## Background
A university team enters an indoor flying robot contest each year, and uses the same aircraft for its own flight-control experiments. It needs a small radio-controlled, fixed-wing electric aircraft that takes off from a gymnasium floor, carries a small load, drops it on command and lands again. Students build and mend it.

## Goals
- Carry a bean bag of up to 50 g, hung on a loop of 2 mm cord, and release it in flight. The release may move the balance point by 5 mm at most.
- Fly level at 5 m/s with the load, and stay up for five minutes on a charge.
- Answer yaw commands on a slow approach with the power on.
- Withstand a 3 g pull-up with the full load, a landing at 0.5 m/s sink, and 1 N sideways on one wheel at touchdown.
- In a strike, a propeller should come off rather than break.
- Stop the motors when the radio signal is lost.

## Constraints
- Three aircraft a year.
- Contest rule for flying mass without load: 200 g, or 250 g for entries with automatic control. We aim for 200 g.
- Supply of 7.4 V. Full throttle with all controls moving may draw 42 W.
- It travels in one piece in a crate of 900 × 850 × 300 mm inside.
- Parts and materials: about €450 an aircraft, with nothing spent on tooling.
- Still, dry hall air and a wooden floor.
- The university workshop has lathes, mills, welding, sheet-metal machines, 3D printers, laser cutters, a vacuum former and an electronics bench. Local foundries, moulders and board makers accept small orders, and model shops deliver within days.

## Design

Positions y run aft from the propeller hubs, and x outward from the centreline.

## What 5 m/s and 50 g ask of the wing
I budget 193 g for the aircraft, so 243 g or 2.4 N with the bag. At 5 m/s the air gives 15.3 Pa. A wing of 17 dm², flaps and ailerons included, then needs a lift coefficient of 2.4 / (15.3 × 0.17) = 0.92. That calls for camber: the section rises about 8% of its chord. The chord falls from 294 mm at the root to 76 mm at the tip.

| Choice | Taken | Alternative | Why it loses |
|---|---|---|---|
| Wing | cambered, 17 dm² | flat sheet at a coefficient of 0.7: 22 dm², 247 mm mean chord at 900 span | 5 dm² more of 2 mm foam adds 15 g, or 4 g at a quarter of the density, and a flat sheet bends more easily |
| Thrust | two 127 mm propellers on two booms | one of 180 mm, with the same disc area | wheels and tail need arms of their own, and the wash meets the load |
| Slow yaw | vanes behind the propellers, with rudders | rudders alone | behind the lowered flaps they can count on little more than 15 Pa; right behind the propellers it is 1 N / 0.0127 m² = 79 Pa |
| Airframe | cut sheet | moulded shell | moulds for three aircraft break the tooling limit |

Each boom, 165 mm from the centreline, carries a motor, a wheel, a vane and a fin. The load falls between them.

## Thin foam, carried by carbon
The workshop's foam sheet suits the cost aim, but at 0.15 g/cm³ it is heavy. I keep it thin and let carbon tubes take the loads.

For strength I assume 290 g loaded, in case the foam overruns the budget. At 3 g each wing half lifts 4.3 N, centred 146 mm out: 625 N mm. If the 3 × 2.4 mm spar took all of it, it would see 625 / 1.57 = 400 MPa, which carbon tube bears: pultruded tube usually stands 1000 MPa or more. The spar ends at x 200. A 2 mm tube on top of the skin runs from x 70 to the tip. A stay from the front post holds the skin near the aileron's servo, so that the aileron does not twist the wing.

A wheel pushed sideways by 1 N turns the boom about the spar with 187 N mm. The foam posts are poor at that, so a strut runs from boom to spar. Its effective lever, allowing for its slant, is 35 × 43 / 64 = 23.5 mm, which puts about 8 N along it.

## Nine surfaces and one kind of servo
All surfaces hang on tape across a 1 mm gap. Ten identical 2.2 g servos, one of them for the release, keep price and spares down. Each gives 20 N mm at stall, and I allow 7 in steady use.

| Axis | Travel | Servo torque needed |
|---|---|---|
| Vanes | ±25° | 6.7 N mm |
| Flaps | 0 to 62° down | about 6.3 N mm, estimated |
| Ailerons, elevator | ±25° | less |
| Rudders | ±30° | less |
| Release bolt | 8.5 mm | about 6.3 N mm: friction at loop and guide, 2 × 1.5 N × 0.3 = 0.9 N, on the 7 mm arm |

For the vane: 79 Pa × 8,200 mm² × 0.55, acting 35 mm behind the hinge, is 12.5 N mm. The 7 mm arm on a 13 mm horn brings that down to 6.7. The flap travels one way only, so its horn leans forward by half the travel. The servo then turns 108° of its 120°.

## Dropping the bag without pitching
The loop hangs over a flat bolt in a 4 mm gap, at y 243. Leaving out the leads, I estimate the balance point at y 244; the neutral point is at about y 257. The 20 g battery sits far forward on a hook-and-loop strip. Sliding it 96 mm aft moves the balance by 96 × 20 / 221 = 9 mm.

Battery, control board and receiver ride on a tray under the wing. Four struts hang it from the spar, and a pylon behind the spar stops it from swinging.

## Meeting the floor
Each leg is a hairpin of 1 mm spring wire that bows at 2.7 N. At 0.5 m/s the loaded aircraft brings 0.036 J, so each leg gives at least 7 mm, and more because it is raked by 9°. Four wire skids guard the tail; the rear pair touches once the front pair has given 10 mm.

Each propeller sits on a spigot only 2 mm long, held by an O-ring, so that a strike can tip it off.

## What each piece is made of

| Pieces | Material | Process, and what it asks |
|---|---|---|
| Skins, ribs, surfaces, fins, tray, posts | foam, 1 to 10 mm | laser; flat outlines with tabs; skins rolled hot, tip flanges bent hot, posts drilled |
| Keel cap, panel ribs; elevator brace | spruce; card | laser |
| Mounts, eyes, yokes, fin feet, release guide, wheels | PA12 | powder printing; 0.3 mm play as printed, 0.1 where drilled |
| Horns, release bolt | ABS | laser, eyes drilled 0.85 mm |
| Legs, skids | spring steel | wire bending |
| Pushrods | stainless steel 304 | wire bending, with a kink for trim |
| Propeller hubs | aluminium 6061-T6 | turned in one chucking, cross-tapped |
| Control board | FR4 | four layers, reflowed |
| Spar, booms, struts, stiffeners | carbon tube and rod | bought, cut to length |

At three aircraft a year, every made piece comes from a drawing file, a simple bend or one lathe set-up. The form for the skins and a few drilling jigs are made in the workshop from scrap.

## Power and leads
Each motor turns its 5 × 3 inch propeller at 11,000 rpm with 10 N mm: 11.5 W at the shaft, for about 1 N of thrust. It draws 2.4 A through a 6 A speed controller. The controllers sit on the front panels, close to the motors and in the slipstream.

A two-cell 300 mAh pack feeds a 10 A fuse and a 5 V, 3 A module; ten moving servos take 1 A. The battery plug is the isolator. Leads hang in slack loops and are gathered by short shrink sleeves. Only the receiver's lead is cut short: a loop down to 26 mm would touch the floor, which lies at about 36 mm there when the tail rests on its skids. Its plug is glued under the receiver, and a sleeve under the tray keeps the lead clear of the bag and its cord. The ailerons' leads pass through 6 mm holes in the ribs.

## Building and mending
1. Thread the centre plate, three ribs a side and the strut eyes on the spar, then add skins, outer ribs and posts.
2. Push each boom through its posts and slide on the mounts.
3. Hang the tray; add tailplane and fins.
4. Tape on each surface, then fit horn, servo and pushrod. Trim at the kink.
5. Fit the tested board, leads, legs, wheels and motors. Fit the propellers last, then set the balance.

A torn surface comes off by cutting its tape and pulling two keepers.

## Against the brief

| Target | Verdict |
|---|---|
| 50 g bag, balance shift 5 mm | release to be tested; shift met in the dense foam: 50 × (253 − 243) / 271 = 1.8 mm with the battery fully aft, and the leads would have to centre behind y 480 to make it 5 mm; in the lighter sheet to be checked on the balanced aircraft: 20 mm between load and balance point would give 50 × 20 / 226 = 4.4 mm |
| Level at 5 m/s with load | to be tested: coefficient 0.92 at budget mass, 1.1 at 290 g; take-off from the floor to be tested too: 2 N of thrust on 0.29 kg gives 5 m/s after about 2 m, before drag |
| Five minutes | to be tested: it allows 3.6 A on average with the pack run flat, or 2.9 A with a fifth left in it; I expect seven minutes in cruise |
| Yaw on slow approach | to be tested |
| 3 g pull-up | to be tested: the spar holds at 400 MPa, the tubes outboard of it and the glued foam need a load test |
| 0.5 m/s landing | to be tested: the legs can take up the energy, but their glued mounts need a drop test |
| 1 N sideways | to be tested at the foam boom rib |
| Propeller comes off | to be tested |
| Motors stop on signal loss | to be tested: the board can cut both throttles, its software is still to be written |
| Three a year | met: no piece needs a mould or die |
| 200 g | missed: the pieces add up to about 221 g in this foam, plus some 20 g of wire |
| 250 g with automatic control | to be tested: about 241 g; the board has the gyroscope |
| 7.4 V, 42 W | voltage met; power to be tested: 35.5 W for the motors and about 6 W for the rest leave little to spare |
| Crate | met: 800 × 729 × 265 mm in 900 × 850 × 300 mm |
| €450, no tooling | cost not shown: stock foam and one servo type help, but the parts list has to be priced before release; tooling met: no moulds, and forms from scrap |

Weak spots, all still open:
- The dense foam causes the excess mass. Sheet of a quarter of the density would save about 65 g, and would need the balance set again. The aircraft must be built from it, at 241 − 65 = 176 g: the weaker sheet has to pass the load tests, and the battery must keep the balance point within 20 mm of the load, for a shift of 50 × 20 / 226 = 4.4 mm.
- I estimate that the wing twists itself off at 10.7 m/s, so the aircraft must not be dived. As a dive can also happen by mistake, the wing must be stiffened against twist until it outlasts the fastest dive that the hall's height allows; both speeds have to be worked out for the lighter sheet, and the stiffening may take back at most 200 − 176 = 24 g of the mass saved.
- With the battery fully aft, only 4 mm of stability margin remains, before the leads are counted. The balance has to be worked out with them, and the strip then needs a stop that keeps the battery far enough forward; the model has none yet.
- In a landing much harder than specified, a lowered elevator may brush the floor. Longer rear skids would guard it; I have to ask the team whether it wants them, as such a landing lies outside the brief.
- The slack loop of the starboard aileron's lead hangs down to 24 mm, and the floor lies at about 17 mm there when the tail rests on its skids. As the legs give 7 mm or more in a landing, the loop may brush the floor. It has to be tied up to the tray before take-off, clear of the bag and its cord; the model below still has it hanging loose.

The model below still has the dense foam and the softer wing. Both changes hold up its release, because the wing's stiffness depends on the sheet.

design.py (build123d, millimetres) builds the pieces and their assembly, and ends with product, the parts list, where each made piece names the folder of its shop programs. Its other words: bodies: what moves as one, the first standing still; joins: how the copies of a body hold; joints: a tree, each at 0 in the pose drawn; loops: pins that close a linkage; cables: drawn only; order: each copy with the way it comes from, and how far; show: about six seconds of the product at work; yearly: how many are made in a year; spec: the ratings, loads, sizes and flows of such a product; drives: what moves each axis; tools: tool points with their payload; balances: it walks, flies, swims or balances. Part 1 of 3:

FILE: design.py
"""Twin-boom indoor flying robot: x to port, y aft from the propeller hubs, z up from the wheels."""
from itertools import pairwise
from math import acos, asin, atan, atan2, cos, degrees, hypot, pi, radians, sin, tan

from build123d import *


# ---------------------------------------------------------------- stock and fits
SKIN, THIN, STOUT, SLAB, BLOCK = 2, 1.5, 3, 5, 10  # foam sheet: wing and front panels; tail, moving surfaces and ribs; tray, pylon and rails; nose plate; posts
VENEER, BATTEN, PAD = 0.5, 1, 1  # veneer and card, spruce sheet, mounting tape
HORN_T, PLASTIC = 1, 1.5  # ABS sheet: the horns; the flaps' horns and the release bolt
TAPE_T = 0.1
WIRE, WIRE_HOLE = 0.8, 0.85  # hard-drawn pushrod wire, and the drilled holes that it turns in
SPRING_WIRE, WIRE_R = 1, 2  # legs and skids, and the bends of spring wire
GLUE, PRINT_PLAY = 0.1, 0.3  # play of a socket or slot that is drilled or cut in foam; of one that stays as printed
TAB_L, TAB_PLAY = 6, 0.2  # tabs that locate one sheet in another
STRUT_D, STRUT_BORE = 1.5, 1  # carbon tube of the struts and stays
EYE_WALL, EYE_L, EYE_SHIFT = 0.8, 7, 1  # the eyes at the struts' ends; the sleeve is shifted toward its sockets
EYE_FLOOR, EYE_REACH, EYE_SPARE = 4.5, 10, 0.5  # the strut's end and the socket's mouth, from the middle of the tube; room for the drill's point

# ---------------------------------------------------------------- booms
BOOM_X, BOOM_Z = 165, 152
BOOM_D, BOOM_Y, BOOM_L = 4, 41, 354  # the tail boom is glued 30 deep into it
TAIL_BOOM_D, TAIL_BOOM_Y, TAIL_BOOM_L = 3, 365, 311
BAND_Y, BAND_L, BAND_D = 452, 20, 4.6
POST_FOOT = 4.5  # a post reaches this far under the boom's axis
FRONT_POST, REAR_POST = (190, 30), (306, 40)  # y, length
POST_NECK = 15  # the front post reaches up to the skin; the boom rib begins behind this neck
TENON_Y, TENON_W, TENON_L, MORTISE_D = (212, 326), 5, 6, 6  # of the boom rib, in each post
BOOM_STRUT_Y, BOOM_STRUT_X = 236, 122  # a strut from boom to spar takes the side loads of wheel and vane

# ---------------------------------------------------------------- wing
WING_Y, WING_Z = 176, 183.5  # underside of the leading edge
ROOT_CHORD, TAPER = 294, 0.6
ROOT_X, TIP_X = THIN / 2 + GLUE, 364
CAMBER = [(0.10, 20), (0.14, 12), (0.15, 5), (0.16, 0), (0.18, -5), (0.27, -10.5)]  # share of the chord, slope
ROLL_R = 50
RIB_NOSE, RIB_SLOPE, RIB_SETBACK = 6, 6, 8
ROOT_RIB_X, INNER_RIB_X, OUTER_RIB_X, TIP_RIB_X = THIN, 70, 270, TIP_X - THIN / 2
SPAR_Y, SPAR_Z, SPAR_D, SPAR_BORE, SPAR_L = 268, 187, 3, 2.4, 400
TAB_FLATS = (1, 4)  # the flats of the skin that take a rib's tabs
WING_TUBE_D, WING_TUBE_BORE, WING_TUBE_FLAT, WING_TUBE_L = 2, 1.5, 2, 298  # a second spar on top of the skin, from inner rib to tip
STAY_Y, STAY_Z, STAY_X, STAY_AHEAD = 213, 168, 281, 15  # from the front post to the skin by the aileron's servo, so that the aileron cannot twist the wing
STAY_L, STAY_SLOT = 149, 12  # it passes through a slot in the skin
LEAD_Y, LEAD_Z, LEAD_HOLE = 256, 184, 6  # way of the aileron lead and its plug through the ribs
KEEL_L, KEEL_W = 318, 8
WINDOWS = [(102, 163), (169, 230), (236, 282)]  # lightening holes of the long ribs, from the leading edge
WEB_WINDOW, WINDOW_RIM = (54, 85), 5  # one more in the centre plate, between the root ribs
DORSAL = [(11, 27), (10, 66), (152, 60), (166, 25)]  # from the leading edge
TIP_RISE, TIP_FLANGE, TIP_R = 16, 3, 3
TIP_L, TIP_OUTLINE = 106, [(0, 0), (14, 13), (36, 28), (60, 33), (84, 27), (106, 17)]

# ---------------------------------------------------------------- hinges and linkages
GAP, TAPE_LEG, CLEAR = 1, 6, 2  # gap under the tape, set with a shim; tape to each side of the axis; room round a moving surface
ARM_R, HORN_R, RUDDER_HORN_R, FLAP_HORN_R = 7, 13, 10, 11  # a full throw takes at most 108 of the servo's 120 degrees
SERVO_L, SERVO_W, SERVO_H, SERVO_NOSE = 16, 8, 13, 4  # 2.2 g servo case; shaft from its nose
SERVO_NECK, SERVO_LUG, SERVO_SHAFT, ARM_T = 4.5, 3, 3.6, 1.5
ROD_L, ROD_R, ROD_LEG, KINK_L, KINK_ANGLE = 18, 1, 3, 2.5, 60
KEEPER_D, KEEPER_L, KEEPER_BORE = 2, 1.2, 0.7
HORN_FROM, HORN_TO, FLAP_HORN_TO, HORN_EYE = 3.5, 18, 23, 2.3
TORQUE_D, TORQUE_BORE = 2, 1.5  # a tube through the horn keeps flaps and elevator from twisting; it lies on top
FLAP_TUBE, ELEVATOR_TUBE = (-90, 18, 220), (-130, 7, 260)  # start along the hinge, place behind it, length
FLAP_FROM, FLAP_TO, FLAP_DROOP = 9, 221, 62
FLAP_LEAN, FLAP_T = FLAP_DROOP / 2, 1  # the thinnest sheet, since the flaps lie far behind the balance point
FLAP_HORN_X = 135  # horn and servo lie on top of the wing, close to the propeller's wash
FLAP_CHORDS = (46, 52)  # outer end, inner end
FLAP_SLOT = (-35, -11, 21)  # for the boom: from and to along the hinge, and its start behind it
AILERON_HORN_X, AILERON_THROW = 294, 25
AILERON_CHORDS = (41, 27)  # inner end, outer end
AILERON_UP, AILERON_DOWN = 10, 19
VANE_Y, VANE_Z, VANE_RAKE, VANE_THROW = 146.5, 126, 5.5, 25
VANE = [(-17, GAP / 2), (-29, 108), (50, 102), (62, GAP / 2)]  # down the hinge, behind it
PANEL = [(-31, -GAP / 2), (62, -GAP / 2), (67.5, -86), (-22, -96)]
VANE_ROD_D, VANE_ROD_L, PANEL_ROD_D, PANEL_ROD_L = 1.5, 62, 0.8, 86
VANE_ROD_AT = (HORN_T + VANE_ROD_D) / 2  # beside the horn
PANEL_ROD, PANEL_TUBE = (-21, -82), (-26, -26)  # upper ends; the rear stiffener is a tube, whose end sits in a boss of the leg mount
PANEL_BOSS = (6, 4)  # along the tube, across it
PANEL_RIB_AT, PANEL_RIB_L, PANEL_RIB_H = -4, 83, 4  # its rear end; it shares the vane's moment between rod and tube, and lies square against the servo
RUDDER_Y, RUDDER_Z, RUDDER_RAKE, RUDDER_THROW = 634, 196, 12, 30  # the servo is on the fin's inner face
RUDDER = [(-58, GAP / 2), (-56, 6), (-43, 16), (44, 31), (38, GAP / 2)]
FIN_FRONT, FIN_TOP, FIN_CORNER = [(559, 157), (590, 187), (588, 261)], 69, 4
FIN_POST_D, FIN_POST_BORE, FIN_POST_L = 2, 1.5, 100  # on the fin's inner face
FOOT_L, FOOT_H = 14, 10  # the post's foot on the tail boom; the tailplane stops against it
ELEVATOR_Y, ELEVATOR_CHORD, ELEVATOR_THROW, ELEVATOR_DOWN = 678, 51, 25, 20
BRACE_AT, BRACE_W = 16, 2

# ---------------------------------------------------------------- tail
TAIL_Y, TAIL_SPAN = 616, 344
TAIL_Z = BOOM_Z - TAIL_BOOM_D / 2 - THIN
TAIL_SPARS, TAIL_SPAR_D = (621, 659), 1.5
# Tailplane and elevator are frames with film beneath. Their bays: from and to across, number a side, from and to aft
TAIL_BAYS, ELEVATOR_BAYS, FRAME_RIB = (18, 159, 3, 8, 54), (4, 168, 4, 10, 47), 5
RAIL_H, RAIL_END, RAIL_TAB = 6, 688, (14, 20)  # its tab: start and length
FIN_X = BOOM_X + (TAIL_BOOM_D - THIN) / 2  # against the rail

# ---------------------------------------------------------------- power plant
MOTOR_Y = 38  # face of the motor mount
CAN_D, MOTOR_SHAFT, LUG_R, LUG_T, LUG_ANGLES = 18, 2, 11.5, 1.2, (90, 210, 330)
BOSS_D, BOSS_H, PILOT = 6.5, 5.5, 1.8
SOCKET_D, SOCKET_L = 6.2, 14
HUB_Z, HUB_D, HUB_L, SPIGOT_D = 23.5, 9, 6, 5.5  # from the mount's face; spigot: the propeller's bore
SPIGOT_L, SPIGOT_LAND, SPIGOT_TAPER, PROP_BORE_L = 2, 1, 0.4, 3.5  # short and tapered, so that a struck propeller tips off it
SPIGOT_PLAY, HUB_SCREW, HUB_SCREW_L = 0.1, 2, 6
PROP_D, PROP_PITCH, PROP_HUB_L, RING_CORD = 127, 76, 6.5, 1.5  # 5 x 3 inch
ESC, ESC_Y, ESC_Z = (22, 15, 5), 80, 150

# ---------------------------------------------------------------- undercarriage
TYRE_BORE, TYRE_CORD, WHEEL_X, WHEEL_Y = 16, 3, 171, 99
WHEEL_Z = TYRE_BORE / 2 + TYRE_CORD
RIM_W, NAVE_D, NAVE_L, SPOKES, TYRE_STRETCH = 3.6, 4.4, 7, 6, 0.4
AXLE_D, AXLE_TUBE_L = 2, 13  # a tube, glued over both ends of the leg, closes it
COLLAR_D, COLLAR_L, COLLAR_GRIP, END_PLAY = 3, 1.5, 0.02, 0.2  # collars keep the wheel in the middle, and the glue at the tube's mouths away from its bore
LEG_L, LEG_RAKE, AXLE_L, AXLE_GAP = 140, 9, 6, 0.5
LEG_SPLAY = degrees(asin((AXLE_L + AXLE_GAP) / LEG_L))
SLEEVE_Y, SLEEVE_L, SLEEVE_WALL = 62, 88, 1
PANEL_X = BOOM_X - BOOM_D / 2 - SLEEVE_WALL  # outer face of a front panel
LEG_BLOCK = (7, 16, 10.2, 5.5)  # from the sleeve's front: start, length; reach outboard; depth under the boom
LEG_POCKET, LEG_POCKET_WALL = 4.6, 1  # length of the pockets in the block's top
SKID_Y, SKID_L, SKID_W, SKID_SOCKET, SKID_WALL = 507, 47, 10, 12, 0.85
FRONT_SKID = dict(end=520, drop=5.5, foot=19, angle=48.5, length=104, hook=88, tip=10)  # end: the mouth of its socket
REAR_SKID = dict(end=SKID_Y + SKID_L, drop=3.5, foot=25, angle=35, length=109, hook=88, tip=7)  # it meets the floor once the front skid has given 10

# ---------------------------------------------------------------- tray and electrics (stations run aft from the tray's front edge)
TRAY_Y, TRAY_Z, TRAY_SLOPE, TRAY_L, TRAY_W = 173, 130, 4.5, 266, 30
FORK_FROM, FORK_W = 192, 8
SPINE_FROM, SPINE_TO, SPINE_W = -51, 144, STOUT
NOSE_FROM, NOSE_BAR, NOSE_W, TONGUE_TO, TONGUE_W = -53, 18, 60, -5, 22
PYLON_FROM, PYLON_TO, PYLON_TAB = 130, 170, (150, 3)  # the centre plate's tab in its head: from the leading edge, and depth
TRAY_EYE_X, YOKE_REACH, YOKE_X, TRAY_STRUT_L = 30, 40, 11.5, 74  # four struts hang the tray from the spar, on a yoke ahead of it and one behind
YOKE_W, YOKE_H, YOKE_END, YOKE_SOCKET, YOKE_NOTCH = 4, 2, 1, 5.5, (-1.5, 4.6, 5.5)  # its notches in the tray: from and to toward the spar, and depth
RELEASE_AT, BOLT_STROKE, BOLT_DOWN = 42, 8.5, 7
BOLT_L, BOLT_H, BOLT_PLAY = 30, 3, 0.5
GUIDE_FROM, GUIDE_TO, GUIDE_W, GUIDE_GAP = 15, 36, 4, (27, 31)
BATTERY, BATTERY_AT = (54, 17, 12), -24  # it lies on top of the tray, well forward to balance the dense foam
PATCH_L, PATCH_W, SEAT_W = 150, 10, 12  # it is moved along this strip to set the balance; the tray runs forward under it
ISOLATOR, ISOLATOR_AT = (16, 7, 5), (14, 21, 3)  # station, x, height
FUSE_D, FUSE_L, FUSE_AT = 2.8, 7.1, (-24, -9)  # station of its front end, x
RECEIVER, RECEIVER_AT, WRAP_AT, WRAP_L = (26, 15, 6), 146, 134, 50
EXTENSION = (16, 8, 3)  # the plug in the receiver's lead, glued under the receiver's wrap
MODULE, MODULE_X = (16, 20, 5), -19
BOARD_L, BOARD_W, BOARD_R, BOARD_T, BOARD_AT = 48, 28, 2, 0.8, -29
SOCKET_PITCH, SOCKET_ROW, SOCKET_END, SOCKET_H, PLUG_H = 7, 10.6, 20.6, 4.25, 2  # JST SH, top entry
POWER_PINS = 6  # three to each pole, at 1 A a pin

# ---------------------------------------------------------------- leads
SERVO_CORE, BOARD_CORE, POWER_CORE, BATTERY_CORE = 0.5, 0.8, 1.2, 1.5  # outside diameters of the wires
LOOM_BORE, LOOM_WALL = 4.4, 0.3  # shrink sleeves that gather the leads; the plugs pass before they are shrunk
BOOM_LOOM = (BOOM_X - BLOCK / 2 - LOOM_BORE / 2 - LOOM_WALL, 198, 153, 14)  # x, y, z, length; glued to the front post
TAIL_LOOM, FLAP_LOOM, PHASE_LOOM = (0, 424, 98, 24), (0, 504, 143, 14), (158, 42, 122, 7)
RECEIVER_LOOM = (62, -11, -LOOM_BORE / 2 - LOOM_WALL, 14)  # station, x, height, length; glued under the tray, so that the lead keeps clear of load and floor

SIDES = (1, -1)  # port, starboard
LOW = (Align.CENTER, Align.CENTER, Align.MIN)
HIGH = (Align.CENTER, Align.CENTER, Align.MAX)


# ================================================================ layout
def frame(origin, x_dir, y_dir):
    """The place of a piece whose own x and y lie along these directions."""
    return Location(Plane(origin, x_dir=x_dir, z_dir=Vector(x_dir).cross(Vector(y_dir))))


def upright(x, y=0, z=0):
    """The place of a piece that is drawn in side view."""
    return frame((x, y, z), (0, 1, 0), (0, 0, 1))


def lengthwise(x, y, z):
    """The place of a piece whose own z points aft, and whose own y points down."""
    return Location((x, y, z), (-90, 0, 0))


def camber(x, lift=0):
    """Corners of the wing's section at x, from the leading edge, on a line `lift` above the underside."""
    chord, corners = ROOT_CHORD - TAPER * x, [Vector(0, 0)]
    for share, slope in CAMBER:
        corners.append(corners[-1] + Vector(1, tan(radians(slope))) * share * chord)
    slopes = [radians(slope) for _, slope in (CAMBER[0], *CAMBER, CAMBER[-1])]
    return [c + Vector(-sin((a + b) / 2), cos((a + b) / 2)) * lift / cos((a - b) / 2) for c, (a, b) in zip(corners, pairwise(slopes))]


def on_wing(x, corner, lift=0):
    c = camber(x, lift)[corner]
    return Vector(x, WING_Y + c.X, WING_Z + c.Y)


def skin_flat(x, k, side=1):
    """The middle of the skin's kth flat at x, from the root's leading edge; its own x points aft, and its z out of the top."""
    (front, back), (root, _) = ([Vector(side * at, c.X, c.Y) for c in camber(at, SKIN / 2)[k:k + 2]] for at in (x, 0))
    return Plane((front + back) / 2, x_dir=back - front, z_dir=(front - root).cross(back - front) * side)


def rib_foot(aft):
    """Height of the ribs' lower edge over the leading edge, so far aft of it."""
    return -aft * tan(radians(RIB_SLOPE))


class Hinge:
    """A tape hinge with its servo. The axis lies in the taped face and passes `origin` at the horn.
    along: toward the servo's case; aft: across the hinge; out: through the sheet, toward horn and servo.
    angle: the deflection as flown, toward the horn; lean: of the horn, forward; reach: the horn's radius; sheet: what the servo lies on."""

    def __init__(self, origin, along, aft, out, angle=0, lean=0, side=1, sheet=SKIN, reach=HORN_R):
        self.origin, self.along, self.aft, self.out = (Vector(side * v.X, v.Y, v.Z) for v in map(Vector, (origin, along, aft, out)))
        self.angle, self.lean, self.reach, self.height = angle, lean, reach, sheet + SERVO_W / 2
        self.axis = self.aft.cross(self.out)
        self.chord, self.normal = self.turned(angle)
        self.crank = self.turned(self.arm_angle(angle))[1]
        self.shaft = self.at(0, -ROD_L, self.height)
        self.arm_pin, self.horn_pin = self.shaft + self.crank * ARM_R, self.origin + self.turned(angle + lean)[1] * reach

    def arm_angle(self, angle):
        """How far the servo's arm leans forward at this deflection."""
        a = radians(angle + self.lean)
        aft, out = ROD_L - self.reach * sin(a), self.reach * cos(a) - self.height
        span = hypot(aft, out)
        return degrees(atan2(out, aft) + acos((ARM_R ** 2 + span ** 2 - ROD_L ** 2) / (2 * ARM_R * span))) - 90

    def servo(self, angle):
        return self.arm_angle(angle) - self.arm_angle(self.angle)

    def turned(self, angle):
        a = radians(angle)
        return self.aft * cos(a) + self.out * sin(a), self.out * cos(a) - self.aft * sin(a)

    def at(self, along, aft, out=0):
        return self.origin + self.along * along + self.aft * aft + self.out * out

    def on_surface(self, along, aft, out=0):
        return self.origin + self.along * along + self.chord * aft + self.normal * out

    def fixed(self):
        return frame(self.at(0, 0, SKIN / 2), self.along, self.aft)

    def surface(self, out=THIN / 2):
        return frame(self.on_surface(0, 0, out), self.along, self.chord)

    def horn(self):
        return frame(self.origin, self.chord, self.normal)

    def tape(self, span):
        return frame(self.at(sum(span) / 2, 0), self.aft, self.out)

    def case(self):
        return Location(Plane(self.shaft, x_dir=self.aft, z_dir=-self.along))

    def arm(self):
        return Location(Plane(self.shaft, x_dir=self.crank, z_dir=-self.along))

    def rod(self):
        return frame(self.arm_pin, self.horn_pin - self.arm_pin, -self.along)

    def keepers(self, follower):
        return [Location(Plane(pin + self.along * (t / 2 + GLUE), z_dir=self.along)) for pin, t in ((self.arm_pin, ARM_T), (self.horn_pin, follower))]

    def tube(self, tube, sheet=THIN):
        return Location(Plane(self.on_surface(*tube[:2], sheet + TORQUE_D / 2), z_dir=self.along))

    def stiffener(self, start, d):
        return Location(Plane(self.at(*start, SKIN + d / 2), z_dir=self.along))

    def rib(self):
        return frame(self.at(SERVO_NECK + SERVO_H + BATTEN / 2, PANEL_RIB_AT, SKIN), -self.aft, self.out)


def sided(side, points, shift=(0, 0, 0)):
    return [Vector(side * (x + shift[0]), y + shift[1], z + shift[2]) for x, y, z in points]


def strut(start, toward, inset=0):
    """The place of a tube that begins so far along the line between two points."""
    way = (toward - start).normalized()
    return Location(Plane(start + way * inset, z_dir=way))


def slant(angle):
    """Aft and up, pitched so that aft rises by the angle."""
    a = radians(angle)
    return Vector(0, cos(a), sin(a)), Vector(0, -sin(a), cos(a))


EDGE = (on_wing(TIP_X, -1) - on_wing(0, -1)).normalized()  # along the trailing edge, outboard
WING_UP = EDGE.cross(slant(CAMBER[-1][1])[0]).normalized()
WING_AFT = WING_UP.cross(EDGE)
FLAP_SPAN = [(FLAP_HORN_X - x) / EDGE.X for x in (FLAP_TO, FLAP_FROM)]
AILERON_SPAN = [(x - AILERON_HORN_X) / EDGE.X for x in (FLAP_TO + CLEAR, TIP_X - CLEAR)]
VANE_SPAN, RUDDER_SPAN = (VANE[0][0], VANE[-1][0]), (RUDDER[0][0], RUDDER[-1][0])
ELEVATOR_SPAN = (-TAIL_SPAN / 2, TAIL_SPAN / 2)
TRAY_AFT, TRAY_UP = slant(-TRAY_SLOPE)


def on_tray(station, x=0, up=0):
    """A point measured from the middle of the tray's front lower edge."""
    return Vector(x, TRAY_Y, TRAY_Z) + TRAY_AFT * station + TRAY_UP * up


def over_tray(station, x=0, up=0):
    return Location(Plane(on_tray(station, x, up), x_dir=TRAY_AFT, z_dir=TRAY_UP))


def under_tray(station, x=0, down=0):
    return Location(Plane(on_tray(station, x, -down), x_dir=TRAY_AFT, z_dir=-TRAY_UP))


FLAPS = [Hinge(on_wing(FLAP_HORN_X, -1) + WING_AFT * GAP / 2, -EDGE, WING_AFT, WING_UP, -FLAP_DROOP, FLAP_LEAN, s, reach=FLAP_HORN_R) for s in SIDES]
AILERONS = [Hinge(on_wing(AILERON_HORN_X, -1) + WING_AFT * GAP / 2 + WING_UP * SKIN, EDGE, WING_AFT, -WING_UP, angle, side=s)
            for s, angle in zip(SIDES, (-AILERON_UP, AILERON_DOWN))]
VANES = [Hinge((PANEL_X, VANE_Y, VANE_Z), -slant(-VANE_RAKE)[1], slant(-VANE_RAKE)[0], (-1, 0, 0), side=s) for s in SIDES]
RUDDERS = [Hinge((FIN_X + THIN / 2, RUDDER_Y, RUDDER_Z), -slant(RUDDER_RAKE)[1], slant(RUDDER_RAKE)[0], (-1, 0, 0), side=s, sheet=THIN, reach=RUDDER_HORN_R)
           for s in SIDES]
ELEVATOR = Hinge((0, ELEVATOR_Y, TAIL_Z), (-1, 0, 0), (0, 1, 0), (0, 0, 1), -ELEVATOR_DOWN, sheet=THIN)
BOLT_AT = BOLT_STROKE / 2
RELEASE_THROW = 2 * degrees(atan(BOLT_AT / BOLT_DOWN))
RELEASE = Hinge(on_tray(RELEASE_AT), (1, 0, 0), TRAY_AFT, -TRAY_UP, lean=-RELEASE_THROW / 2, sheet=0, reach=hypot(BOLT_AT, BOLT_DOWN))
LINKAGES = [*VANES, *FLAPS, *AILERONS, *RUDDERS, ELEVATOR, RELEASE]

WING = Vector(0, WING_Y, WING_Z)
BOOM_STRUT = [Vector(BOOM_X, BOOM_STRUT_Y, BOOM_Z), Vector(BOOM_STRUT_X, SPAR_Y, SPAR_Z)]
BOOM_STRUT_L = round((BOOM_STRUT[1] - BOOM_STRUT[0]).length - 2 * EYE_FLOOR)
WING_TUBE = [WING + flat.origin + flat.z_dir * (SKIN + WING_TUBE_D) / 2 for flat in (skin_flat(x, WING_TUBE_FLAT) for x in (TIP_RIB_X, INNER_RIB_X))]
STAY = [Vector(BOOM_X, STAY_Y, STAY_Z), on_wing(STAY_X, -1, SKIN / 2) - slant(CAMBER[-1][1])[0] * STAY_AHEAD]  # in the post, in the skin
STAY_WAY = (STAY[1] - STAY[0]).normalized()
STAY_HOLD = BLOCK / 2 / STAY_WAY.X  # half of its length in the post
SPAR_STATION, SPAR_UP = ((Vector(0, SPAR_Y, SPAR_Z) - on_tray(0)).dot(way) for way in (TRAY_AFT, TRAY_UP))
YOKES = [over_tray(SPAR_STATION - s * YOKE_REACH) * Rot(Z=90 - 90 * s) for s in SIDES]  # front, rear; own x toward the spar
TRAY_STRUT = Vector(YOKE_REACH, TRAY_EYE_X - YOKE_X, SPAR_UP + YOKE_END)  # from a yoke's underside to the spar, in the yoke's own axes
TRAY_STRUTS = [strut(Vector(s * TRAY_EYE_X, SPAR_Y, SPAR_Z), on_tray(SPAR_STATION - end * YOKE_REACH, s * YOKE_X, -YOKE_END), EYE_FLOOR) for s in SIDES for end in SIDES]
FIN_POST_Y, FIN_POST_FLOOR = TAIL_Y - FOOT_L / 2, TAIL_BOOM_D / 2 + 1

MOTORS = [Location((s * BOOM_X, MOTOR_Y, BOOM_Z), (90, 0, 0)) for s in SIDES]  # own z forward, own y up
ROTORS = [place * Rot(Z=turn) for place, turn in zip(MOTORS, (125, 85))]
WHEELS = [upright(s * WHEEL_X, WHEEL_Y, WHEEL_Z) for s in SIDES]
LEG_UP = slant(LEG_RAKE)[1]
LEG_HEIGHT = 2 * WIRE_R + LEG_L * cos(radians(LEG_SPLAY)) + SPRING_WIRE / 2
BOARD = under_tray(BOARD_AT, down=SLAB + PAD)
# sockets on the board: x, y, turn. Six to port, six to starboard, and the receiver's at the rear end.
SOCKETS = [*[((k - 2.5) * SOCKET_PITCH, s * SOCKET_ROW, 90 - 90 * s) for s in SIDES for k in range(6)], (SOCKET_END, 0, -90)]
POWER_SOCKET = (-SOCKET_END, 0, 90)
MODULE_PLACE = over_tray(NOSE_FROM + NOSE_BAR / 2, MODULE_X)
RECEIVER_PLACE = under_tray(RECEIVER_AT)
BATTERY_PLACE = over_tray(BATTERY_AT, up=STOUT + 2 * PAD)
ISOLATOR_PLACE = over_tray(*ISOLATOR_AT)
FUSE_PLACE = Location(Plane(on_tray(*FUSE_AT, FUSE_D / 2), z_dir=TRAY_AFT))
EXTENSION_PLACE = under_tray(RECEIVER_AT, down=RECEIVER[2] + TAPE_T)


def on_board(x, y, turn):
    return BOARD * Location((x, y, BOARD_T), turn)


# ================================================================ wing
def wing_section(x, side):
    low, high = camber(x), camber(x, SKIN)
    with BuildSketch(Plane.YZ.offset(side * x)) as section:
        with BuildLine():
            FilletPolyline(*low, radius=ROLL_R)
            FilletPolyline(*high, radius=ROLL_R + SKIN)
            Line(low[0], high[0])
            Line(low[-1], high[-1])
        make_face()
    return section.sketch


def skin_slots(side):
    """The flat, place, length and width of each slot in a skin: for the ribs' tabs, and for the stay."""
    slots = [(k, skin_flat(x, k, side), TAB_L + 4 * TAB_PLAY, t + TAB_PLAY) for x, t in ((INNER_RIB_X, THIN), (BOOM_X, STOUT), (OUTER_RIB_X, THIN)) for k in TAB_FLATS]
    crossing, way, up = sided(side, [STAY[1] - WING, STAY_WAY, WING_UP])
    return [*slots, (len(CAMBER) - 1, Plane(crossing, x_dir=way - up * way.dot(up), z_dir=up), STAY_SLOT, STRUT_D + GLUE)]


def make_wing_skin(side):
    """Foam sheet, rolled hot to a camber that tapers with the chord."""
    with BuildPart() as skin:
        loft([wing_section(x, side) for x in (ROOT_X, TIP_X)], ruled=True)
        for _, place, length, width in skin_slots(side):
            with Locations(place):
                Box(length, width, 2 * SKIN, mode=Mode.SUBTRACT)
    return skin.part


def rib_outline(x, slope=RIB_SLOPE, setback=RIB_SETBACK):
    """Follows the skin's underside at x, and is straight below."""
    top = camber(x)
    nose = top[0] + (top[1] - top[0]).normalized() * min(RIB_NOSE, top[1].X / 2)
    tail = top[-1] + (top[-2] - top[-1]).normalized() * setback
    with BuildSketch() as outline:
        with BuildLine():
            FilletPolyline(nose, *top[1:-1], tail, radius=ROLL_R)
            Polyline(tail, *[(p.X, -p.X * tan(radians(slope))) for p in (tail, nose)], nose)
        make_face()
    return outline.sketch


def window(x, start, end):
    """A lightening hole that leaves an even rim on the rib at x."""
    top = camber(x)
    under = lambda aft: min(a.Y + (b.Y - a.Y) * (aft - a.X) / (b.X - a.X) for a, b in pairwise(top))
    with BuildSketch() as hole:
        Polygon(*[(aft, rib_foot(aft) + WINDOW_RIM) for aft in (start, end)], *[(aft, under(aft) - WINDOW_RIM) for aft in (end, start)], align=None)
        fillet(hole.vertices(), 5)
    return hole.sketch


def make_rib(x, thickness=THIN, spar=True, lead=True, windows=(), tabs=TAB_FLATS, **shape):
    with BuildPart() as rib:
        extrude(rib_outline(x + thickness / 2, **shape), thickness / 2, both=True)
        for k in tabs:
            middle = skin_flat(x, k).origin
            with Locations(Location((middle.Y, middle.Z), CAMBER[k][1]) * Pos(Y=SKIN / 2 - TAB_PLAY)):
                Box(TAB_L, 2 * SKIN, thickness, align=(Align.CENTER, Align.MAX, Align.CENTER))
        if spar:
            with Locations((SPAR_Y - WING_Y, SPAR_Z - WING_Z)):
                Cylinder((SPAR_D + GLUE) / 2, thickness, mode=Mode.SUBTRACT)
        if lead:
            with Locations((LEAD_Y - WING_Y, LEAD_Z - WING_Z)):
                Cylinder(LEAD_HOLE / 2, thickness, mode=Mode.SUBTRACT)
        for span in windows:
            extrude(window(x, *span), thickness, both=True, mode=Mode.SUBTRACT)
    return rib.part


def make_root_rib():
    return make_rib(ROOT_RIB_X, lead=False, windows=WINDOWS, tabs=(), setback=CLEAR)


def make_inner_rib():
    return make_rib(INNER_RIB_X, windows=WINDOWS[:2])


def make_boom_rib():
    with BuildPart() as rib:
        add(make_rib(BOOM_X, STOUT))
        Box(2 * (FRONT_POST[0] + POST_NECK - WING_Y), ROOT_CHORD, STOUT, mode=Mode.SUBTRACT)
        with Locations(*[(y - WING_Y, rib_foot(y - WING_Y)) for y in TENON_Y]):
            Box(TENON_W, 2 * TENON_L, STOUT)
    return rib.part


def make_outer_rib():
    crossing = STAY[0] + STAY_WAY * (OUTER_RIB_X - BOOM_X) / STAY_WAY.X - WING
    with BuildPart() as rib:
        add(make_rib(OUTER_RIB_X, spar=False, setback=CLEAR))
        with BuildSketch(), Locations((crossing.Y, crossing.Z)):
            SlotOverall(2 * STRUT_D, STRUT_D + GLUE, rotation=degrees(atan2(STAY_WAY.Z, STAY_WAY.Y)))
        extrude(amount=THIN, both=True, mode=Mode.SUBTRACT)
    return rib.part


def make_tip_rib():
    return make_rib(TIP_RIB_X, spar=False, lead=False, tabs=(), slope=RIB_SLOPE / 3, setback=CLEAR)


def pylon_tab(play=0):
    """The centre plate's tab, which passes through the keel cap into the pylon; in side view from the leading edge."""
    aft, depth = PYLON_TAB
    with BuildSketch() as tab:
        with Locations(Location((0, 0), -RIB_SLOPE) * Pos(aft, 0)):
            Rectangle(TAB_L + play, 2 * depth + play)
    return tab.sketch


def make_centre_plate():
    """Web between the wing halves, which stands up as the dorsal fin."""
    top = camber(0, SKIN)
    with BuildPart() as plate:
        with BuildSketch():
            Polygon((0, 0), (KEEL_L, rib_foot(KEEL_L)), (KEEL_L, 0), top[-1], top[-2], *DORSAL[::-1], *top[2::-1], align=None)
            add(pylon_tab())
            with Locations((SPAR_Y - WING_Y, SPAR_Z - WING_Z)):
                Circle((SPAR_D + GLUE) / 2, mode=Mode.SUBTRACT)
        extrude(amount=THIN / 2, both=True)
        for span in (WEB_WINDOW, *WINDOWS):
            extrude(window(ROOT_RIB_X, *span), THIN, both=True, mode=Mode.SUBTRACT)
    return plate.part


def make_keel_cap():
    with BuildPart() as cap:
        with BuildSketch():
            RectangleRounded(KEEL_L, KEEL_W, 2, align=(Align.MIN, Align.CENTER))
            with Locations((PYLON_TAB[0], 0)):
                Rectangle(TAB_L + TAB_PLAY, THIN + TAB_PLAY, mode=Mode.SUBTRACT)
        extrude(amount=VENEER / 2, both=True)
    return cap.part


def tip_outline():
    with BuildSketch() as outline:
        with BuildLine():
            Spline(*[(out, aft) for aft, out in TIP_OUTLINE])
            Polyline(TIP_OUTLINE[-1][::-1], (0, TIP_L), (0, 0))
        make_face()
    return outline.sketch


def make_wing_tip(side):
    """The upturned tip lies along +x; its flange is bent down, to be glued on the tip rib."""
    bend = 90 - TIP_RISE
    with BuildPart() as tip:
        extrude(tip_outline(), THIN, dir=(0, 0, 1))
        with BuildSketch(Plane.XZ):
            with BuildLine():
                inner = CenterArc((0, -TIP_R), TIP_R, 90, bend)
                outer = CenterArc((0, -TIP_R), TIP_R + THIN, 90, bend)
                down = (inner % 1) * TIP_FLANGE
                Polyline(inner @ 1, inner @ 1 + down, outer @ 1 + down, outer @ 1)
                Line(inner @ 0, outer @ 0)
            make_face()
        extrude(amount=TIP_L, dir=(0, 1, 0))
        if side < 0:
            mirror(about=Plane.YZ, mode=Mode.REPLACE)
    return tip.part


def tip_place(side):
    centre = Vector(side * (TIP_X + THIN + TIP_R), WING_Y, WING_Z + TIP_FLANGE - 2)
    return Location(centre, (0, -side * TIP_RISE, 0)) * Pos(Z=TIP_R)


def mortise(y, tenon_y):
    """Where the tenon enters the post that begins at y, in the post's own axes."""
    return Vector(tenon_y - y, WING_Z - BOOM_Z + rib_foot(tenon_y - WING_Y))


def stay_holes():
    """The mouth and direction of the stay's hole in a front post. It is drilled both ways, so that the post serves either side."""
    ways = [Vector(STAY_WAY.Y, STAY_WAY.Z, s * STAY_WAY.X) for s in SIDES]
    return [(Vector(STAY_Y - FRONT_POST[0], STAY_Z - BOOM_Z) + way * STAY_HOLD, -way) for way in ways]


def make_post(y, length, tenon_y):
    """Stands between boom and boom rib; drawn from the boom's axis."""
    with BuildPart() as post:
        with BuildSketch():
            top = [(aft, WING_Z - BOOM_Z + rib_foot(y + aft - WING_Y)) for aft in (length, 0)]
            Polygon((0, -POST_FOOT), (length, -POST_FOOT), *top, align=None)
        extrude(amount=BLOCK / 2, both=True)
        with BuildSketch(Plane.YZ):
            Circle((BOOM_D + GLUE) / 2)
        extrude(amount=length, mode=Mode.SUBTRACT)
        with Locations(Plane(mortise(y, tenon_y), z_dir=(0, 1, 0))):
            Cylinder(MORTISE_D / 2, 2 * (TENON_L + 2), mode=Mode.SUBTRACT)
    return post.part


def make_front_post():
    with BuildPart() as post:
        add(make_post(*FRONT_POST, TENON_Y[0]))
        with BuildSketch():
            with Locations((WING_Y - FRONT_POST[0], WING_Z - BOOM_Z)):
                add(rib_outline(BOOM_X + BLOCK / 2))
            Rectangle(POST_NECK, ROOT_CHORD, align=(Align.MIN, Align.CENTER), mode=Mode.INTERSECT)
        extrude(amount=BLOCK / 2, both=True)
        with Locations(*[Plane(mouth, z_dir=way) for mouth, way in stay_holes()]):
            Cylinder((STRUT_D + GLUE) / 2, 3 * BLOCK, mode=Mode.SUBTRACT)
    return post.part


def make_rear_post():
    return make_post(*REAR_POST, TENON_Y[1])


# ================================================================ moving surfaces, drawn along and behind their hinges
def make_surface(corners, thickness=THIN, horn_to=HORN_TO, horn_t=HORN_T):
    with BuildPart() as surface:
        with BuildSketch():
            Polygon(*corners, align=None)
            with Locations((0, (HORN_FROM + horn_to) / 2)):
                Rectangle(horn_t + GLUE, horn_to - HORN_FROM + GLUE, mode=Mode.SUBTRACT)
        extrude(amount=thickness / 2, both=True)
    return surface.part


def bays(inner, outer, count, front, back):
    """The openings of a frame, to both sides of its middle."""
    pitch = (outer - inner + FRAME_RIB) / count
    with BuildSketch() as openings:
        with Locations(*[(s * (inner + outer) / 2, (front + back) / 2) for s in SIDES]), GridLocations(pitch, 0, count, 1):
            RectangleRounded(pitch - FRAME_RIB, back - front, 4)
    return openings.sketch


def make_flap():
    (outer, inner), (left, right, start) = FLAP_SPAN, FLAP_SLOT
    edge = lambda along: (along, FLAP_CHORDS[0] + (FLAP_CHORDS[1] - FLAP_CHORDS[0]) * (along - outer) / (inner - outer))
    return make_surface([(outer, GAP / 2), (inner, GAP / 2), edge(inner), edge(right), (right, start), (left, start), edge(left), edge(outer)], FLAP_T, FLAP_HORN_TO, PLASTIC)


def make_aileron():
    inner, outer = AILERON_SPAN
    streamwise = AILERON_CHORDS[1] * WING_AFT.X / EDGE.X
    return make_surface([(inner, GAP / 2), (outer, GAP / 2), (outer - streamwise, AILERON_CHORDS[1]), (inner, AILERON_CHORDS[0])])


def make_vane():
    """A carbon tube, glued along the horn's tab, carries the horn's moment into the sheet."""
    with BuildPart() as vane:
        add(make_surface(VANE))
        with Locations((VANE_ROD_AT, HORN_FROM + VANE_ROD_L / 2)):
            Box(VANE_ROD_D + GLUE, VANE_ROD_L + GLUE, THIN, mode=Mode.SUBTRACT)
    return vane.part


def make_rudder():
    return make_surface(RUDDER)


def make_elevator():
    left, right = ELEVATOR_SPAN
    with BuildPart() as elevator:
        add(make_surface([(left, GAP / 2), (right, GAP / 2), (right, ELEVATOR_CHORD), (left, ELEVATOR_CHORD)]))
        extrude(bays(*ELEVATOR_BAYS), THIN, both=True, mode=Mode.SUBTRACT)
    return elevator.part


def make_elevator_brace():
    with BuildPart() as brace:
        with BuildSketch():
            with Locations((0, BRACE_AT)):
                Rectangle(TAIL_SPAN, BRACE_W)
                Rectangle(BRACE_W, ELEVATOR_CHORD - BRACE_AT, align=(Align.CENTER, Align.MIN))
        extrude(amount=VENEER / 2, both=True)
    return brace.part


def make_horn(lean=0, reaches=(HORN_R, RUDDER_HORN_R), sheet=THIN, horn_to=HORN_TO, tube_at=ELEVATOR_TUBE[1], thickness=HORN_T):
    """The tab is glued through the surface; the eyes stand over the hinge's axis, and the larger hole takes a torque tube."""
    eyes = [Vector(0, reach).rotate(Axis.Z, lean) for reach in reaches]
    front, crown, back = (eyes[0] + Vector(HORN_EYE, 0).rotate(Axis.Z, a) for a in (180 + lean, 110 + lean, 40 + lean))
    with BuildPart() as horn:
        with BuildSketch():
            with BuildLine():
                Polyline(front, eyes[-1] + Vector(HORN_EYE, 0).rotate(Axis.Z, 215 + lean), (HORN_FROM - 1.5, sheet + 1.5), (HORN_FROM - 1.5, sheet), (HORN_FROM, sheet),
                         (HORN_FROM, 0), (horn_to, 0), (horn_to, sheet + 1), (tube_at + 1, sheet + TORQUE_D + 1.5), (HORN_FROM, sheet + TORQUE_D + 3), back)
                ThreePointArc(back, crown, front)
            make_face()
            with Locations(*eyes):
                Circle(WIRE_HOLE / 2, mode=Mode.SUBTRACT)
            with Locations((tube_at, sheet + TORQUE_D / 2)):
                Circle((TORQUE_D + GLUE) / 2, mode=Mode.SUBTRACT)
        extrude(amount=thickness / 2, both=True)
    return horn.part


def make_flap_horn():
    """Leans forward, since all of the flap's travel is downward."""
    return make_horn(FLAP_LEAN, [FLAP_HORN_R], FLAP_T, FLAP_HORN_TO, FLAP_TUBE[1], PLASTIC)


def make_hinge_tape(span, angle=0):
    leg, face = Vector(TAPE_LEG, 0).rotate(Axis.Z, angle), Vector(0, -TAPE_T).rotate(Axis.Z, angle)
    crease = (TAPE_T * tan(radians(angle / 2)), -TAPE_T)
    with BuildPart() as tape:
        with BuildSketch():
            Polygon((-TAPE_LEG, -TAPE_T), crease, leg + face, leg, (0, 0), (-TAPE_LEG, 0), align=None)
        extrude(amount=(span[1] - span[0]) / 2, both=True)
    return tape.part


# ================================================================ fixed surfaces
def make_plate(corners, thickness):
    with BuildPart() as plate:
        with BuildSketch():
            Polygon(*corners, align=None)
        extrude(amount=thickness / 2, both=True)
    return plate.part


def make_front_panel():
    """The notch in its top fits the leg mount's boss."""
    length, width = PANEL_BOSS
    with BuildPart() as panel:
        add(make_plate(PANEL, SKIN))
        with Locations((PANEL_TUBE[0] + length + GLUE, PANEL_TUBE[1])):
            Box(2 * length, width + TAB_PLAY, SKIN, align=(Align.MAX, Align.CENTER, Align.CENTER), mode=Mode.SUBTRACT)
    return panel.part


def make_panel_rib():
    """Stands on edge on the front panel, and is notched over rod and tube."""
    with BuildPart() as rib:
        with BuildSketch():
            Polygon((0, 0), (PANEL_RIB_L, 0), (PANEL_RIB_L, PANEL_RIB_H / 2), (PANEL_RIB_L / 2, PANEL_RIB_H), (0, PANEL_RIB_H), align=None)
            for (_, aft), d in ((PANEL_ROD, PANEL_ROD_D), (PANEL_TUBE, STRUT_D)):
                with Locations((PANEL_RIB_AT - aft, 0)):
                    Rectangle(d + TAB_PLAY, 2 * d + GLUE, mode=Mode.SUBTRACT)
        extrude(amount=BATTEN / 2, both=True)
    return rib.part


def make_fin():
    """Drawn in side view from the hinge's origin; it stands on the tail boom, and is notched over its post's foot."""
    foot = BOOM_Z + TAIL_BOOM_D / 2 - RUDDER_Z
    front = [(y - RUDDER_Y, z - RUDDER_Z) for y, z in FIN_FRONT]
    edge = [(-z * tan(radians(RUDDER_RAKE)) - GAP / 2 / cos(radians(RUDDER_RAKE)), z) for z in (foot, FIN_TOP)]
    with BuildPart() as fin:
        with BuildSketch() as outline:
            Polygon((front[0][0], foot), *edge, *front[::-1], align=None)
            fillet(outline.vertices().sort_by_distance(Vector(front[-1]))[0], FIN_CORNER)
            with Locations((FIN_POST_Y - RUDDER_Y, BOOM_Z - RUDDER_Z)):
                Rectangle(FOOT_L + TAB_PLAY, TAIL_BOOM_D + PRINT_PLAY + 2 * EYE_WALL + GLUE, mode=Mode.SUBTRACT)
        extrude(amount=THIN / 2, both=True)
    return fin.part


def make_tailplane():
    with BuildPart() as tailplane:
        with BuildSketch():
            Rectangle(TAIL_SPAN, ELEVATOR_Y - GAP / 2 - TAIL_Y, align=(Align.CENTER, Align.MIN))
            with Locations(*[(s * TAIL_SPAN / 2, RAIL_TAB[0] + RAIL_TAB[1] / 2) for s in SIDES]):
                Rectangle(TAIL_SPAN - 2 * BOOM_X - TAIL_BOOM_D + GLUE, RAIL_TAB[1] + TAB_PLAY, mode=Mode.SUBTRACT)
        extrude(amount=THIN / 2, both=True)
        extrude(bays(*TAIL_BAYS), THIN, both=True, mode=Mode.SUBTRACT)
    return tailplane.part


def make_film(front, back):
    """Covers the underside of a tail frame, up to the hinge tape."""
    left, right = ELEVATOR_SPAN
    return make_plate([(left, front), (right, front), (right, back), (left, back)], TAPE_T)


def make_tail_rail():
    """Ties boom, fin and tailplane together; its end is cut back so that the elevator could rise 30 degrees."""
    seat, length, start, end = ELEVATOR_Y - CLEAR - TAIL_Y, RAIL_END - TAIL_Y, RAIL_TAB[0], sum(RAIL_TAB)
    return make_plate([(0, 0), (start, 0), (start, -THIN), (end, -THIN), (end, 0), (seat, 0), (length, RAIL_H), (0, RAIL_H)], STOUT)


# ================================================================ bent wire: a start, a heading and (feed, bend, radius) in turn
def rod_path():
    kink = radians(KINK_ANGLE)
    straight = ROD_L / 2 - ROD_R * (1 + 2 * sin(kink)) - KINK_L * cos(kink)
    return (0, ARM_T / 2 + GLUE - ROD_LEG), 90, [
        (ROD_LEG, -90, ROD_R), (straight, KINK_ANGLE, ROD_R), (KINK_L, -2 * KINK_ANGLE, ROD_R), (KINK_L, KINK_ANGLE, ROD_R), (straight, -90, ROD_R), (ROD_LEG, 0, 0)]


def leg_path():
    return (AXLE_GAP, 0), 0, [
        (AXLE_L, 90 + LEG_SPLAY, WIRE_R), (LEG_L, 180 - 2 * LEG_SPLAY, WIRE_R), (LEG_L, 90 + LEG_SPLAY, WIRE_R), (AXLE_L, 0, 0)]


def skid_path(skid):
    return (-SKID_SOCKET, 0), 0, [(skid["foot"], -skid["angle"], WIRE_R), (skid["length"], skid["hook"], 2 * WIRE_R), (skid["tip"], 0, 0)]


def make_wire(start, heading, moves, d=WIRE):
    at, way = Vector(start), Vector(1, 0).rotate(Axis.Z, heading)
    with BuildPart() as wire:
        with BuildLine() as path:
            for feed, bend, radius in moves:
                at = Line(at, at + way * feed) @ 1
                if bend:
                    at, way = JernArc(at, way, radius, bend) @ 1, way.rotate(Axis.Z, bend)
        with BuildSketch(Plane(start, z_dir=Vector(1, 0).rotate(Axis.Z, heading))):
            Circle(d / 2)
        sweep(path=path.wire())
    return wire.part


def make_pushrod():
    """Its legs go straight into arm and horn, and take a keeper each. Pinching or opening the kink sets its length by 1 either way, and so the neutral."""
    return make_wire(*rod_path())


def make_leg():
    """A hairpin whose inturned ends meet in the wheel's axle. It carries 1 N at rest, and bows as a spring from 2.7 N."""
    return make_wire(*leg_path(), SPRING_WIRE)


def make_front_skid():
    return make_wire(*skid_path(FRONT_SKID), SPRING_WIRE)


def make_rear_skid():
    return make_wire(*skid_path(REAR_SKID), SPRING_WIRE)


# ================================================================ printed mounts and wheels
def make_motor_mount():
    """The motor's flange lies on z = 0; the boom goes in from below, up to the socket's floor."""
    floor = BOOM_Y - MOTOR_Y
    with BuildPart() as mount:
        with BuildSketch():
            Circle(SOCKET_D / 2 + 1.5)
            with PolarLocations(LUG_R / 2, 3, LUG_ANGLES[0]):
                Rectangle(LUG_R, BOSS_D - 3)
        extrude(amount=-floor)
        Cylinder(SOCKET_D / 2, SOCKET_L, align=HIGH)
        with PolarLocations(LUG_R, 3, LUG_ANGLES[0]):
            Cylinder(BOSS_D / 2, BOSS_H, align=HIGH)
            Cylinder(PILOT / 2, BOSS_H, align=HIGH, mode=Mode.SUBTRACT)
        with Locations(Plane.XY.offset(-SOCKET_L).rotated((180, 0, 0))):
            CounterSinkHole((BOOM_D + GLUE) / 2, BOOM_D / 2 + 0.5, SOCKET_L - floor, 90)
    return mount.part


def make_leg_mount(side):
    """A sleeve on the boom, flat inboard for the front panel and with a boss for its tube; a block outboard takes the leg's hairpin."""
    half, (start, length, reach, depth) = BOOM_D / 2 + SLEEVE_WALL, LEG_BLOCK
    apex = Vector(WHEEL_X - BOOM_X, WHEEL_Y - SLEEVE_Y, WHEEL_Z - BOOM_Z) + LEG_UP * LEG_HEIGHT
    with BuildPart() as mount:
        with BuildSketch(Plane.XZ):
            Circle(half)
            Rectangle(half, 2 * half, align=(Align.MAX, Align.CENTER))
        extrude(amount=-SLEEVE_L)
        with BuildSketch(Plane.XZ.offset(-start)):
            with Locations((0, -depth)):
                RectangleRounded(reach, depth + half + 1, 1.5, align=(Align.MIN, Align.MIN))
        extrude(amount=-length)
        with Locations(*[((half + reach - LEG_POCKET_WALL) / 2, start + length / 2 + s * ((length - LEG_POCKET) / 2 - LEG_POCKET_WALL), LEG_POCKET_WALL - depth) for s in SIDES]):
            Box(reach - half - LEG_POCKET_WALL, LEG_POCKET, 2 * depth, align=LOW, mode=Mode.SUBTRACT)
        mouth = VANES[0].stiffener(PANEL_TUBE, STRUT_D).position - Vector(BOOM_X, SLEEVE_Y, BOOM_Z)
        with BuildSketch(Plane(mouth, x_dir=(1, 0, 0), z_dir=VANES[0].along)):
            Circle(PANEL_BOSS[1] / 2)
            Rectangle(-mouth.X - half + SLEEVE_WALL / 2, PANEL_BOSS[1], align=(Align.MIN, Align.CENTER))
            Circle((STRUT_D + PRINT_PLAY) / 2, mode=Mode.SUBTRACT)
        extrude(amount=PANEL_BOSS[0])
        with Locations(Plane.XZ):
            CounterSinkHole((BOOM_D + PRINT_PLAY) / 2, BOOM_D / 2 + 0.45, SLEEVE_L, 90)
        with Locations(Plane(apex, x_dir=(1, 0, 0), z_dir=LEG_UP)):
            Box(2 * (WIRE_R + SPRING_WIRE), SPRING_WIRE + PRINT_PLAY, 2 * depth, align=HIGH, mode=Mode.SUBTRACT)
        if side < 0:
            mirror(about=Plane.YZ, mode=Mode.REPLACE)
    return mount.part


def skid_socket(skid):
    """The mouth of a skid's socket in its mount."""
    return Vector(0, skid["end"] - SKID_Y, -skid["drop"])


def make_skid_mount():
    """A sleeve on the tail boom, with a sole and a socket for each skid. The sockets are open to one side, so that the powder falls out."""
    half, slot = (TAIL_BOOM_D + PRINT_PLAY) / 2 + SKID_WALL, SPRING_WIRE + PRINT_PLAY
    boss = slot / 2 + SKID_WALL
    with BuildPart() as mount:
        with BuildSketch(Plane.XY.offset(-half - 0.2)):
            RectangleRounded(SKID_W, SKID_L, 4, align=(Align.CENTER, Align.MIN))
        extrude(amount=SKID_WALL)
        with BuildSketch(Plane.XZ):
            Circle(half)
        extrude(amount=-SKID_L)
        for skid in (FRONT_SKID, REAR_SKID):
            with BuildSketch(Plane(skid_socket(skid), x_dir=(1, 0, 0), z_dir=(0, 1, 0))):
                Circle(boss)
                Rectangle(2 * boss, skid["drop"] - 2, align=(Align.CENTER, Align.MAX))
            extrude(amount=-SKID_SOCKET - 1)
            with BuildSketch(Plane(skid_socket(skid), x_dir=(1, 0, 0), z_dir=(0, 1, 0))), Locations((boss, 0)):
                SlotCenterToCenter(2 * boss, slot)
            extrude(amount=-SKID_SOCKET, mode=Mode.SUBTRACT)
        with Locations(Plane.XZ):
            CounterSinkHole((TAIL_BOOM_D + PRINT_PLAY) / 2, TAIL_BOOM_D / 2 + 0.45, SKID_L, 90)
    return mount.part

def eye_ways(axis):
    """The boom strut's direction in an eye's own axes, where it meets a tube that lies along this axis."""
    return [Vector(1, 0).rotate(Axis.Z, (BOOM_STRUT[1] - BOOM_STRUT[0]).get_angle(Vector(axis)))]


BOOM_EYE, SPAR_EYE = eye_ways((0, 1, 0)), eye_ways((-1, 0, 0))
TRAY_EYE = [Vector(TRAY_STRUT.Y, TRAY_STRUT.Z, s * TRAY_STRUT.X).normalized() for s in SIDES]


def make_eye(d, ways):
    """A sleeve on a tube that lies along x, with a socket for each strut."""
    bore, socket = (d + PRINT_PLAY) / 2, (STRUT_D + GLUE) / 2
    with BuildPart() as eye:
        with BuildSketch(Plane.YZ.offset(EYE_SHIFT)):
            Circle(bore + EYE_WALL)
        extrude(amount=EYE_L / 2, both=True)
        with Locations(*[Plane(way * EYE_REACH, z_dir=way) for way in ways]):
            Cylinder(socket + EYE_WALL, EYE_REACH, align=HIGH)
            Hole(socket, EYE_REACH - EYE_FLOOR + EYE_SPARE)
        with Locations(Plane.YZ.offset(EYE_L / 2 + EYE_SHIFT), Plane.ZY.offset(EYE_L / 2 - EYE_SHIFT)):
            CounterSinkHole(bore, bore + 0.3, EYE_L, 90)
    return eye.part


def make_boom_eye():
    return make_eye(BOOM_D, BOOM_EYE)


def make_spar_eye():
    return make_eye(SPAR_D, SPAR_EYE)


def make_tray_eye():
    return make_eye(SPAR_D, TRAY_EYE)


def make_tray_yoke():
    """Tray and spine lie on z = 0. The struts are pushed up through its ends, and the battery passes between them."""
    socket, end = (STRUT_D + PRINT_PLAY) / 2, YOKE_X + YOKE_W / 2
    with BuildPart() as yoke:
        with BuildSketch(Plane.YZ):
            Polygon((end, 0), (-end, 0), (-end, -YOKE_END), (-SPINE_W, -YOKE_H), (SPINE_W, -YOKE_H), (end, -YOKE_END), align=None)
        extrude(amount=YOKE_W / 2, both=True)
        with Locations(*[Plane((0, s * YOKE_X, -YOKE_END), z_dir=(TRAY_STRUT.X, s * TRAY_STRUT.Y, TRAY_STRUT.Z)) for s in SIDES]):
            Cylinder(socket + EYE_WALL, YOKE_SOCKET, align=LOW)
            Cylinder(socket, 3 * YOKE_SOCKET, mode=Mode.SUBTRACT)
    return yoke.part


def make_fin_foot():
    """A sleeve on the tail boom, with a channel for the fin's post; the fin closes the channel at x = 0."""
    bore, groove = (TAIL_BOOM_D + PRINT_PLAY) / 2, FIN_POST_D + PRINT_PLAY
    with BuildPart() as foot:
        with BuildSketch(Plane.XZ):
            Circle(bore + EYE_WALL)
        extrude(amount=FOOT_L / 2, both=True)
        Box(FIN_POST_D + 2 * GLUE + EYE_WALL, groove + 2 * EYE_WALL, FOOT_H, align=(Align.MAX, Align.CENTER, Align.MIN))
        with Locations((0, 0, FIN_POST_FLOOR)):
            Box(FIN_POST_D + GLUE, groove, FOOT_H, align=(Align.MAX, Align.CENTER, Align.MIN), mode=Mode.SUBTRACT)
        with Locations(Plane.XZ.offset(FOOT_L / 2), Plane.ZX.offset(FOOT_L / 2)):
            CounterSinkHole(bore, bore + 0.3, FOOT_L, 90)
    return foot.part


def make_wheel():
    rim = TYRE_BORE / 2 + TYRE_STRETCH
    with BuildPart() as wheel:
        with BuildSketch():
            Circle(rim + 0.8)
            Circle(rim - 1.4, mode=Mode.SUBTRACT)
        extrude(amount=RIM_W / 2, both=True)
        Torus(rim + TYRE_CORD / 2, TYRE_CORD / 2, mode=Mode.SUBTRACT)  # seat of a 16 x 3 O-ring, which it stretches by 5%
        with PolarLocations(rim / 2, SPOKES):
            Box(rim - 2, 1.6, RIM_W - 1.2)
        Cylinder(NAVE_D / 2, NAVE_L)
        chamfer([e for group in (0, -1) for e in wheel.edges().group_by(Axis.Z)[group]], 0.6)
        Cylinder((AXLE_D + PRINT_PLAY) / 2, NAVE_L, mode=Mode.SUBTRACT)
    return wheel.part


def make_propeller_hub():
    """Two screws clamp it to the motor's shaft, and are the hooks of the propeller's O-ring."""
    spigot = (SPIGOT_D - SPIGOT_PLAY) / 2
    with BuildPart() as hub:
        Cylinder(HUB_D / 2, HUB_L, align=LOW)
        Cylinder(spigot, HUB_L + SPIGOT_LAND, align=LOW)
        with Locations((0, 0, HUB_L + SPIGOT_LAND)):
            Cone(spigot, spigot - SPIGOT_TAPER, SPIGOT_L - SPIGOT_LAND, align=LOW)
        Cylinder(MOTOR_SHAFT / 2, HUB_L + SPIGOT_L, align=LOW, mode=Mode.SUBTRACT)
        with Locations((0, 0, HUB_L / 2)):
            Cylinder(HUB_SCREW / 2, HUB_D, rotation=(90, 0, 0), mode=Mode.SUBTRACT)
    return hub.part


# ================================================================ tray and payload release
def make_tray():
    """The long slot takes the spine, and behind it the pylon's tab."""
    start, end, depth = YOKE_NOTCH
    with BuildPart() as tray:
        with BuildSketch():
            Rectangle(TRAY_L, TRAY_W, align=(Align.MIN, Align.CENTER))
            with Locations((SPINE_FROM, 0)):
                Rectangle(-SPINE_FROM, SEAT_W, align=(Align.MIN, Align.CENTER))
                Rectangle(PYLON_TO + GLUE - SPINE_FROM, SPINE_W + GLUE, align=(Align.MIN, Align.CENTER), mode=Mode.SUBTRACT)
            with Locations((SPAR_STATION, 0)), GridLocations(2 * YOKE_REACH - start - end, TRAY_W, 2, 2):
                Rectangle(end - start, 2 * depth, mode=Mode.SUBTRACT)
            with Locations((TRAY_L, 0)):
                SlotOverall(2 * (TRAY_L - FORK_FROM), FORK_W, mode=Mode.SUBTRACT)
        extrude(amount=STOUT / 2, both=True)
    return tray.part


def make_nose_plate():
    with BuildPart() as plate:
        with BuildSketch():
            RectangleRounded(NOSE_BAR, NOSE_W, 3, align=(Align.MIN, Align.CENTER))
            Rectangle(TONGUE_TO - NOSE_FROM, TONGUE_W, align=(Align.MIN, Align.CENTER))
        extrude(amount=SLAB / 2, both=True)
    return plate.part


def make_pylon():
    """Keeps the tray from swinging about the spar; drawn in side view from the wing's leading edge."""
    foot = [on_tray(station, up=up) - WING for station, up in ((PYLON_FROM, STOUT), (SPINE_TO + GLUE, STOUT), (SPINE_TO + GLUE, 0), (PYLON_TO, 0), (PYLON_TO, STOUT))]
    head = [(p.Y, rib_foot(p.Y) - VENEER / cos(radians(RIB_SLOPE))) for p in (foot[-1], foot[0])]
    with BuildPart() as pylon:
        with BuildSketch():
            Polygon(*[(p.Y, p.Z) for p in foot], *head, align=None)
            add(pylon_tab(TAB_PLAY), mode=Mode.SUBTRACT)
        extrude(amount=STOUT / 2, both=True)
    return pylon.part


def make_release_guide():
    """Stands on z = 0. The load's loop hangs over the bolt in the gap; the bolt stops on the tunnel's end."""
    length, height = GUIDE_TO - GUIDE_FROM, BOLT_DOWN + BOLT_H / 2 + 1.5
    with BuildPart() as guide:
        with Locations(((GUIDE_FROM + GUIDE_TO) / 2, 0)):
            Box(length, 2 * GUIDE_W, 1.2, align=LOW)
            Box(length, GUIDE_W, height, align=LOW)
        with Locations((sum(GUIDE_GAP) / 2, 0, 1.2)):
            Box(GUIDE_GAP[1] - GUIDE_GAP[0], GUIDE_W, height, align=LOW, mode=Mode.SUBTRACT)
        with BuildSketch(Plane.YZ.offset(GUIDE_FROM)):
            with Locations((0, BOLT_DOWN)):
                Rectangle(PLASTIC + BOLT_PLAY, BOLT_H + BOLT_PLAY)
        extrude(amount=BOLT_AT + BOLT_L + 0.3 - GUIDE_FROM, mode=Mode.SUBTRACT)
    return guide.part
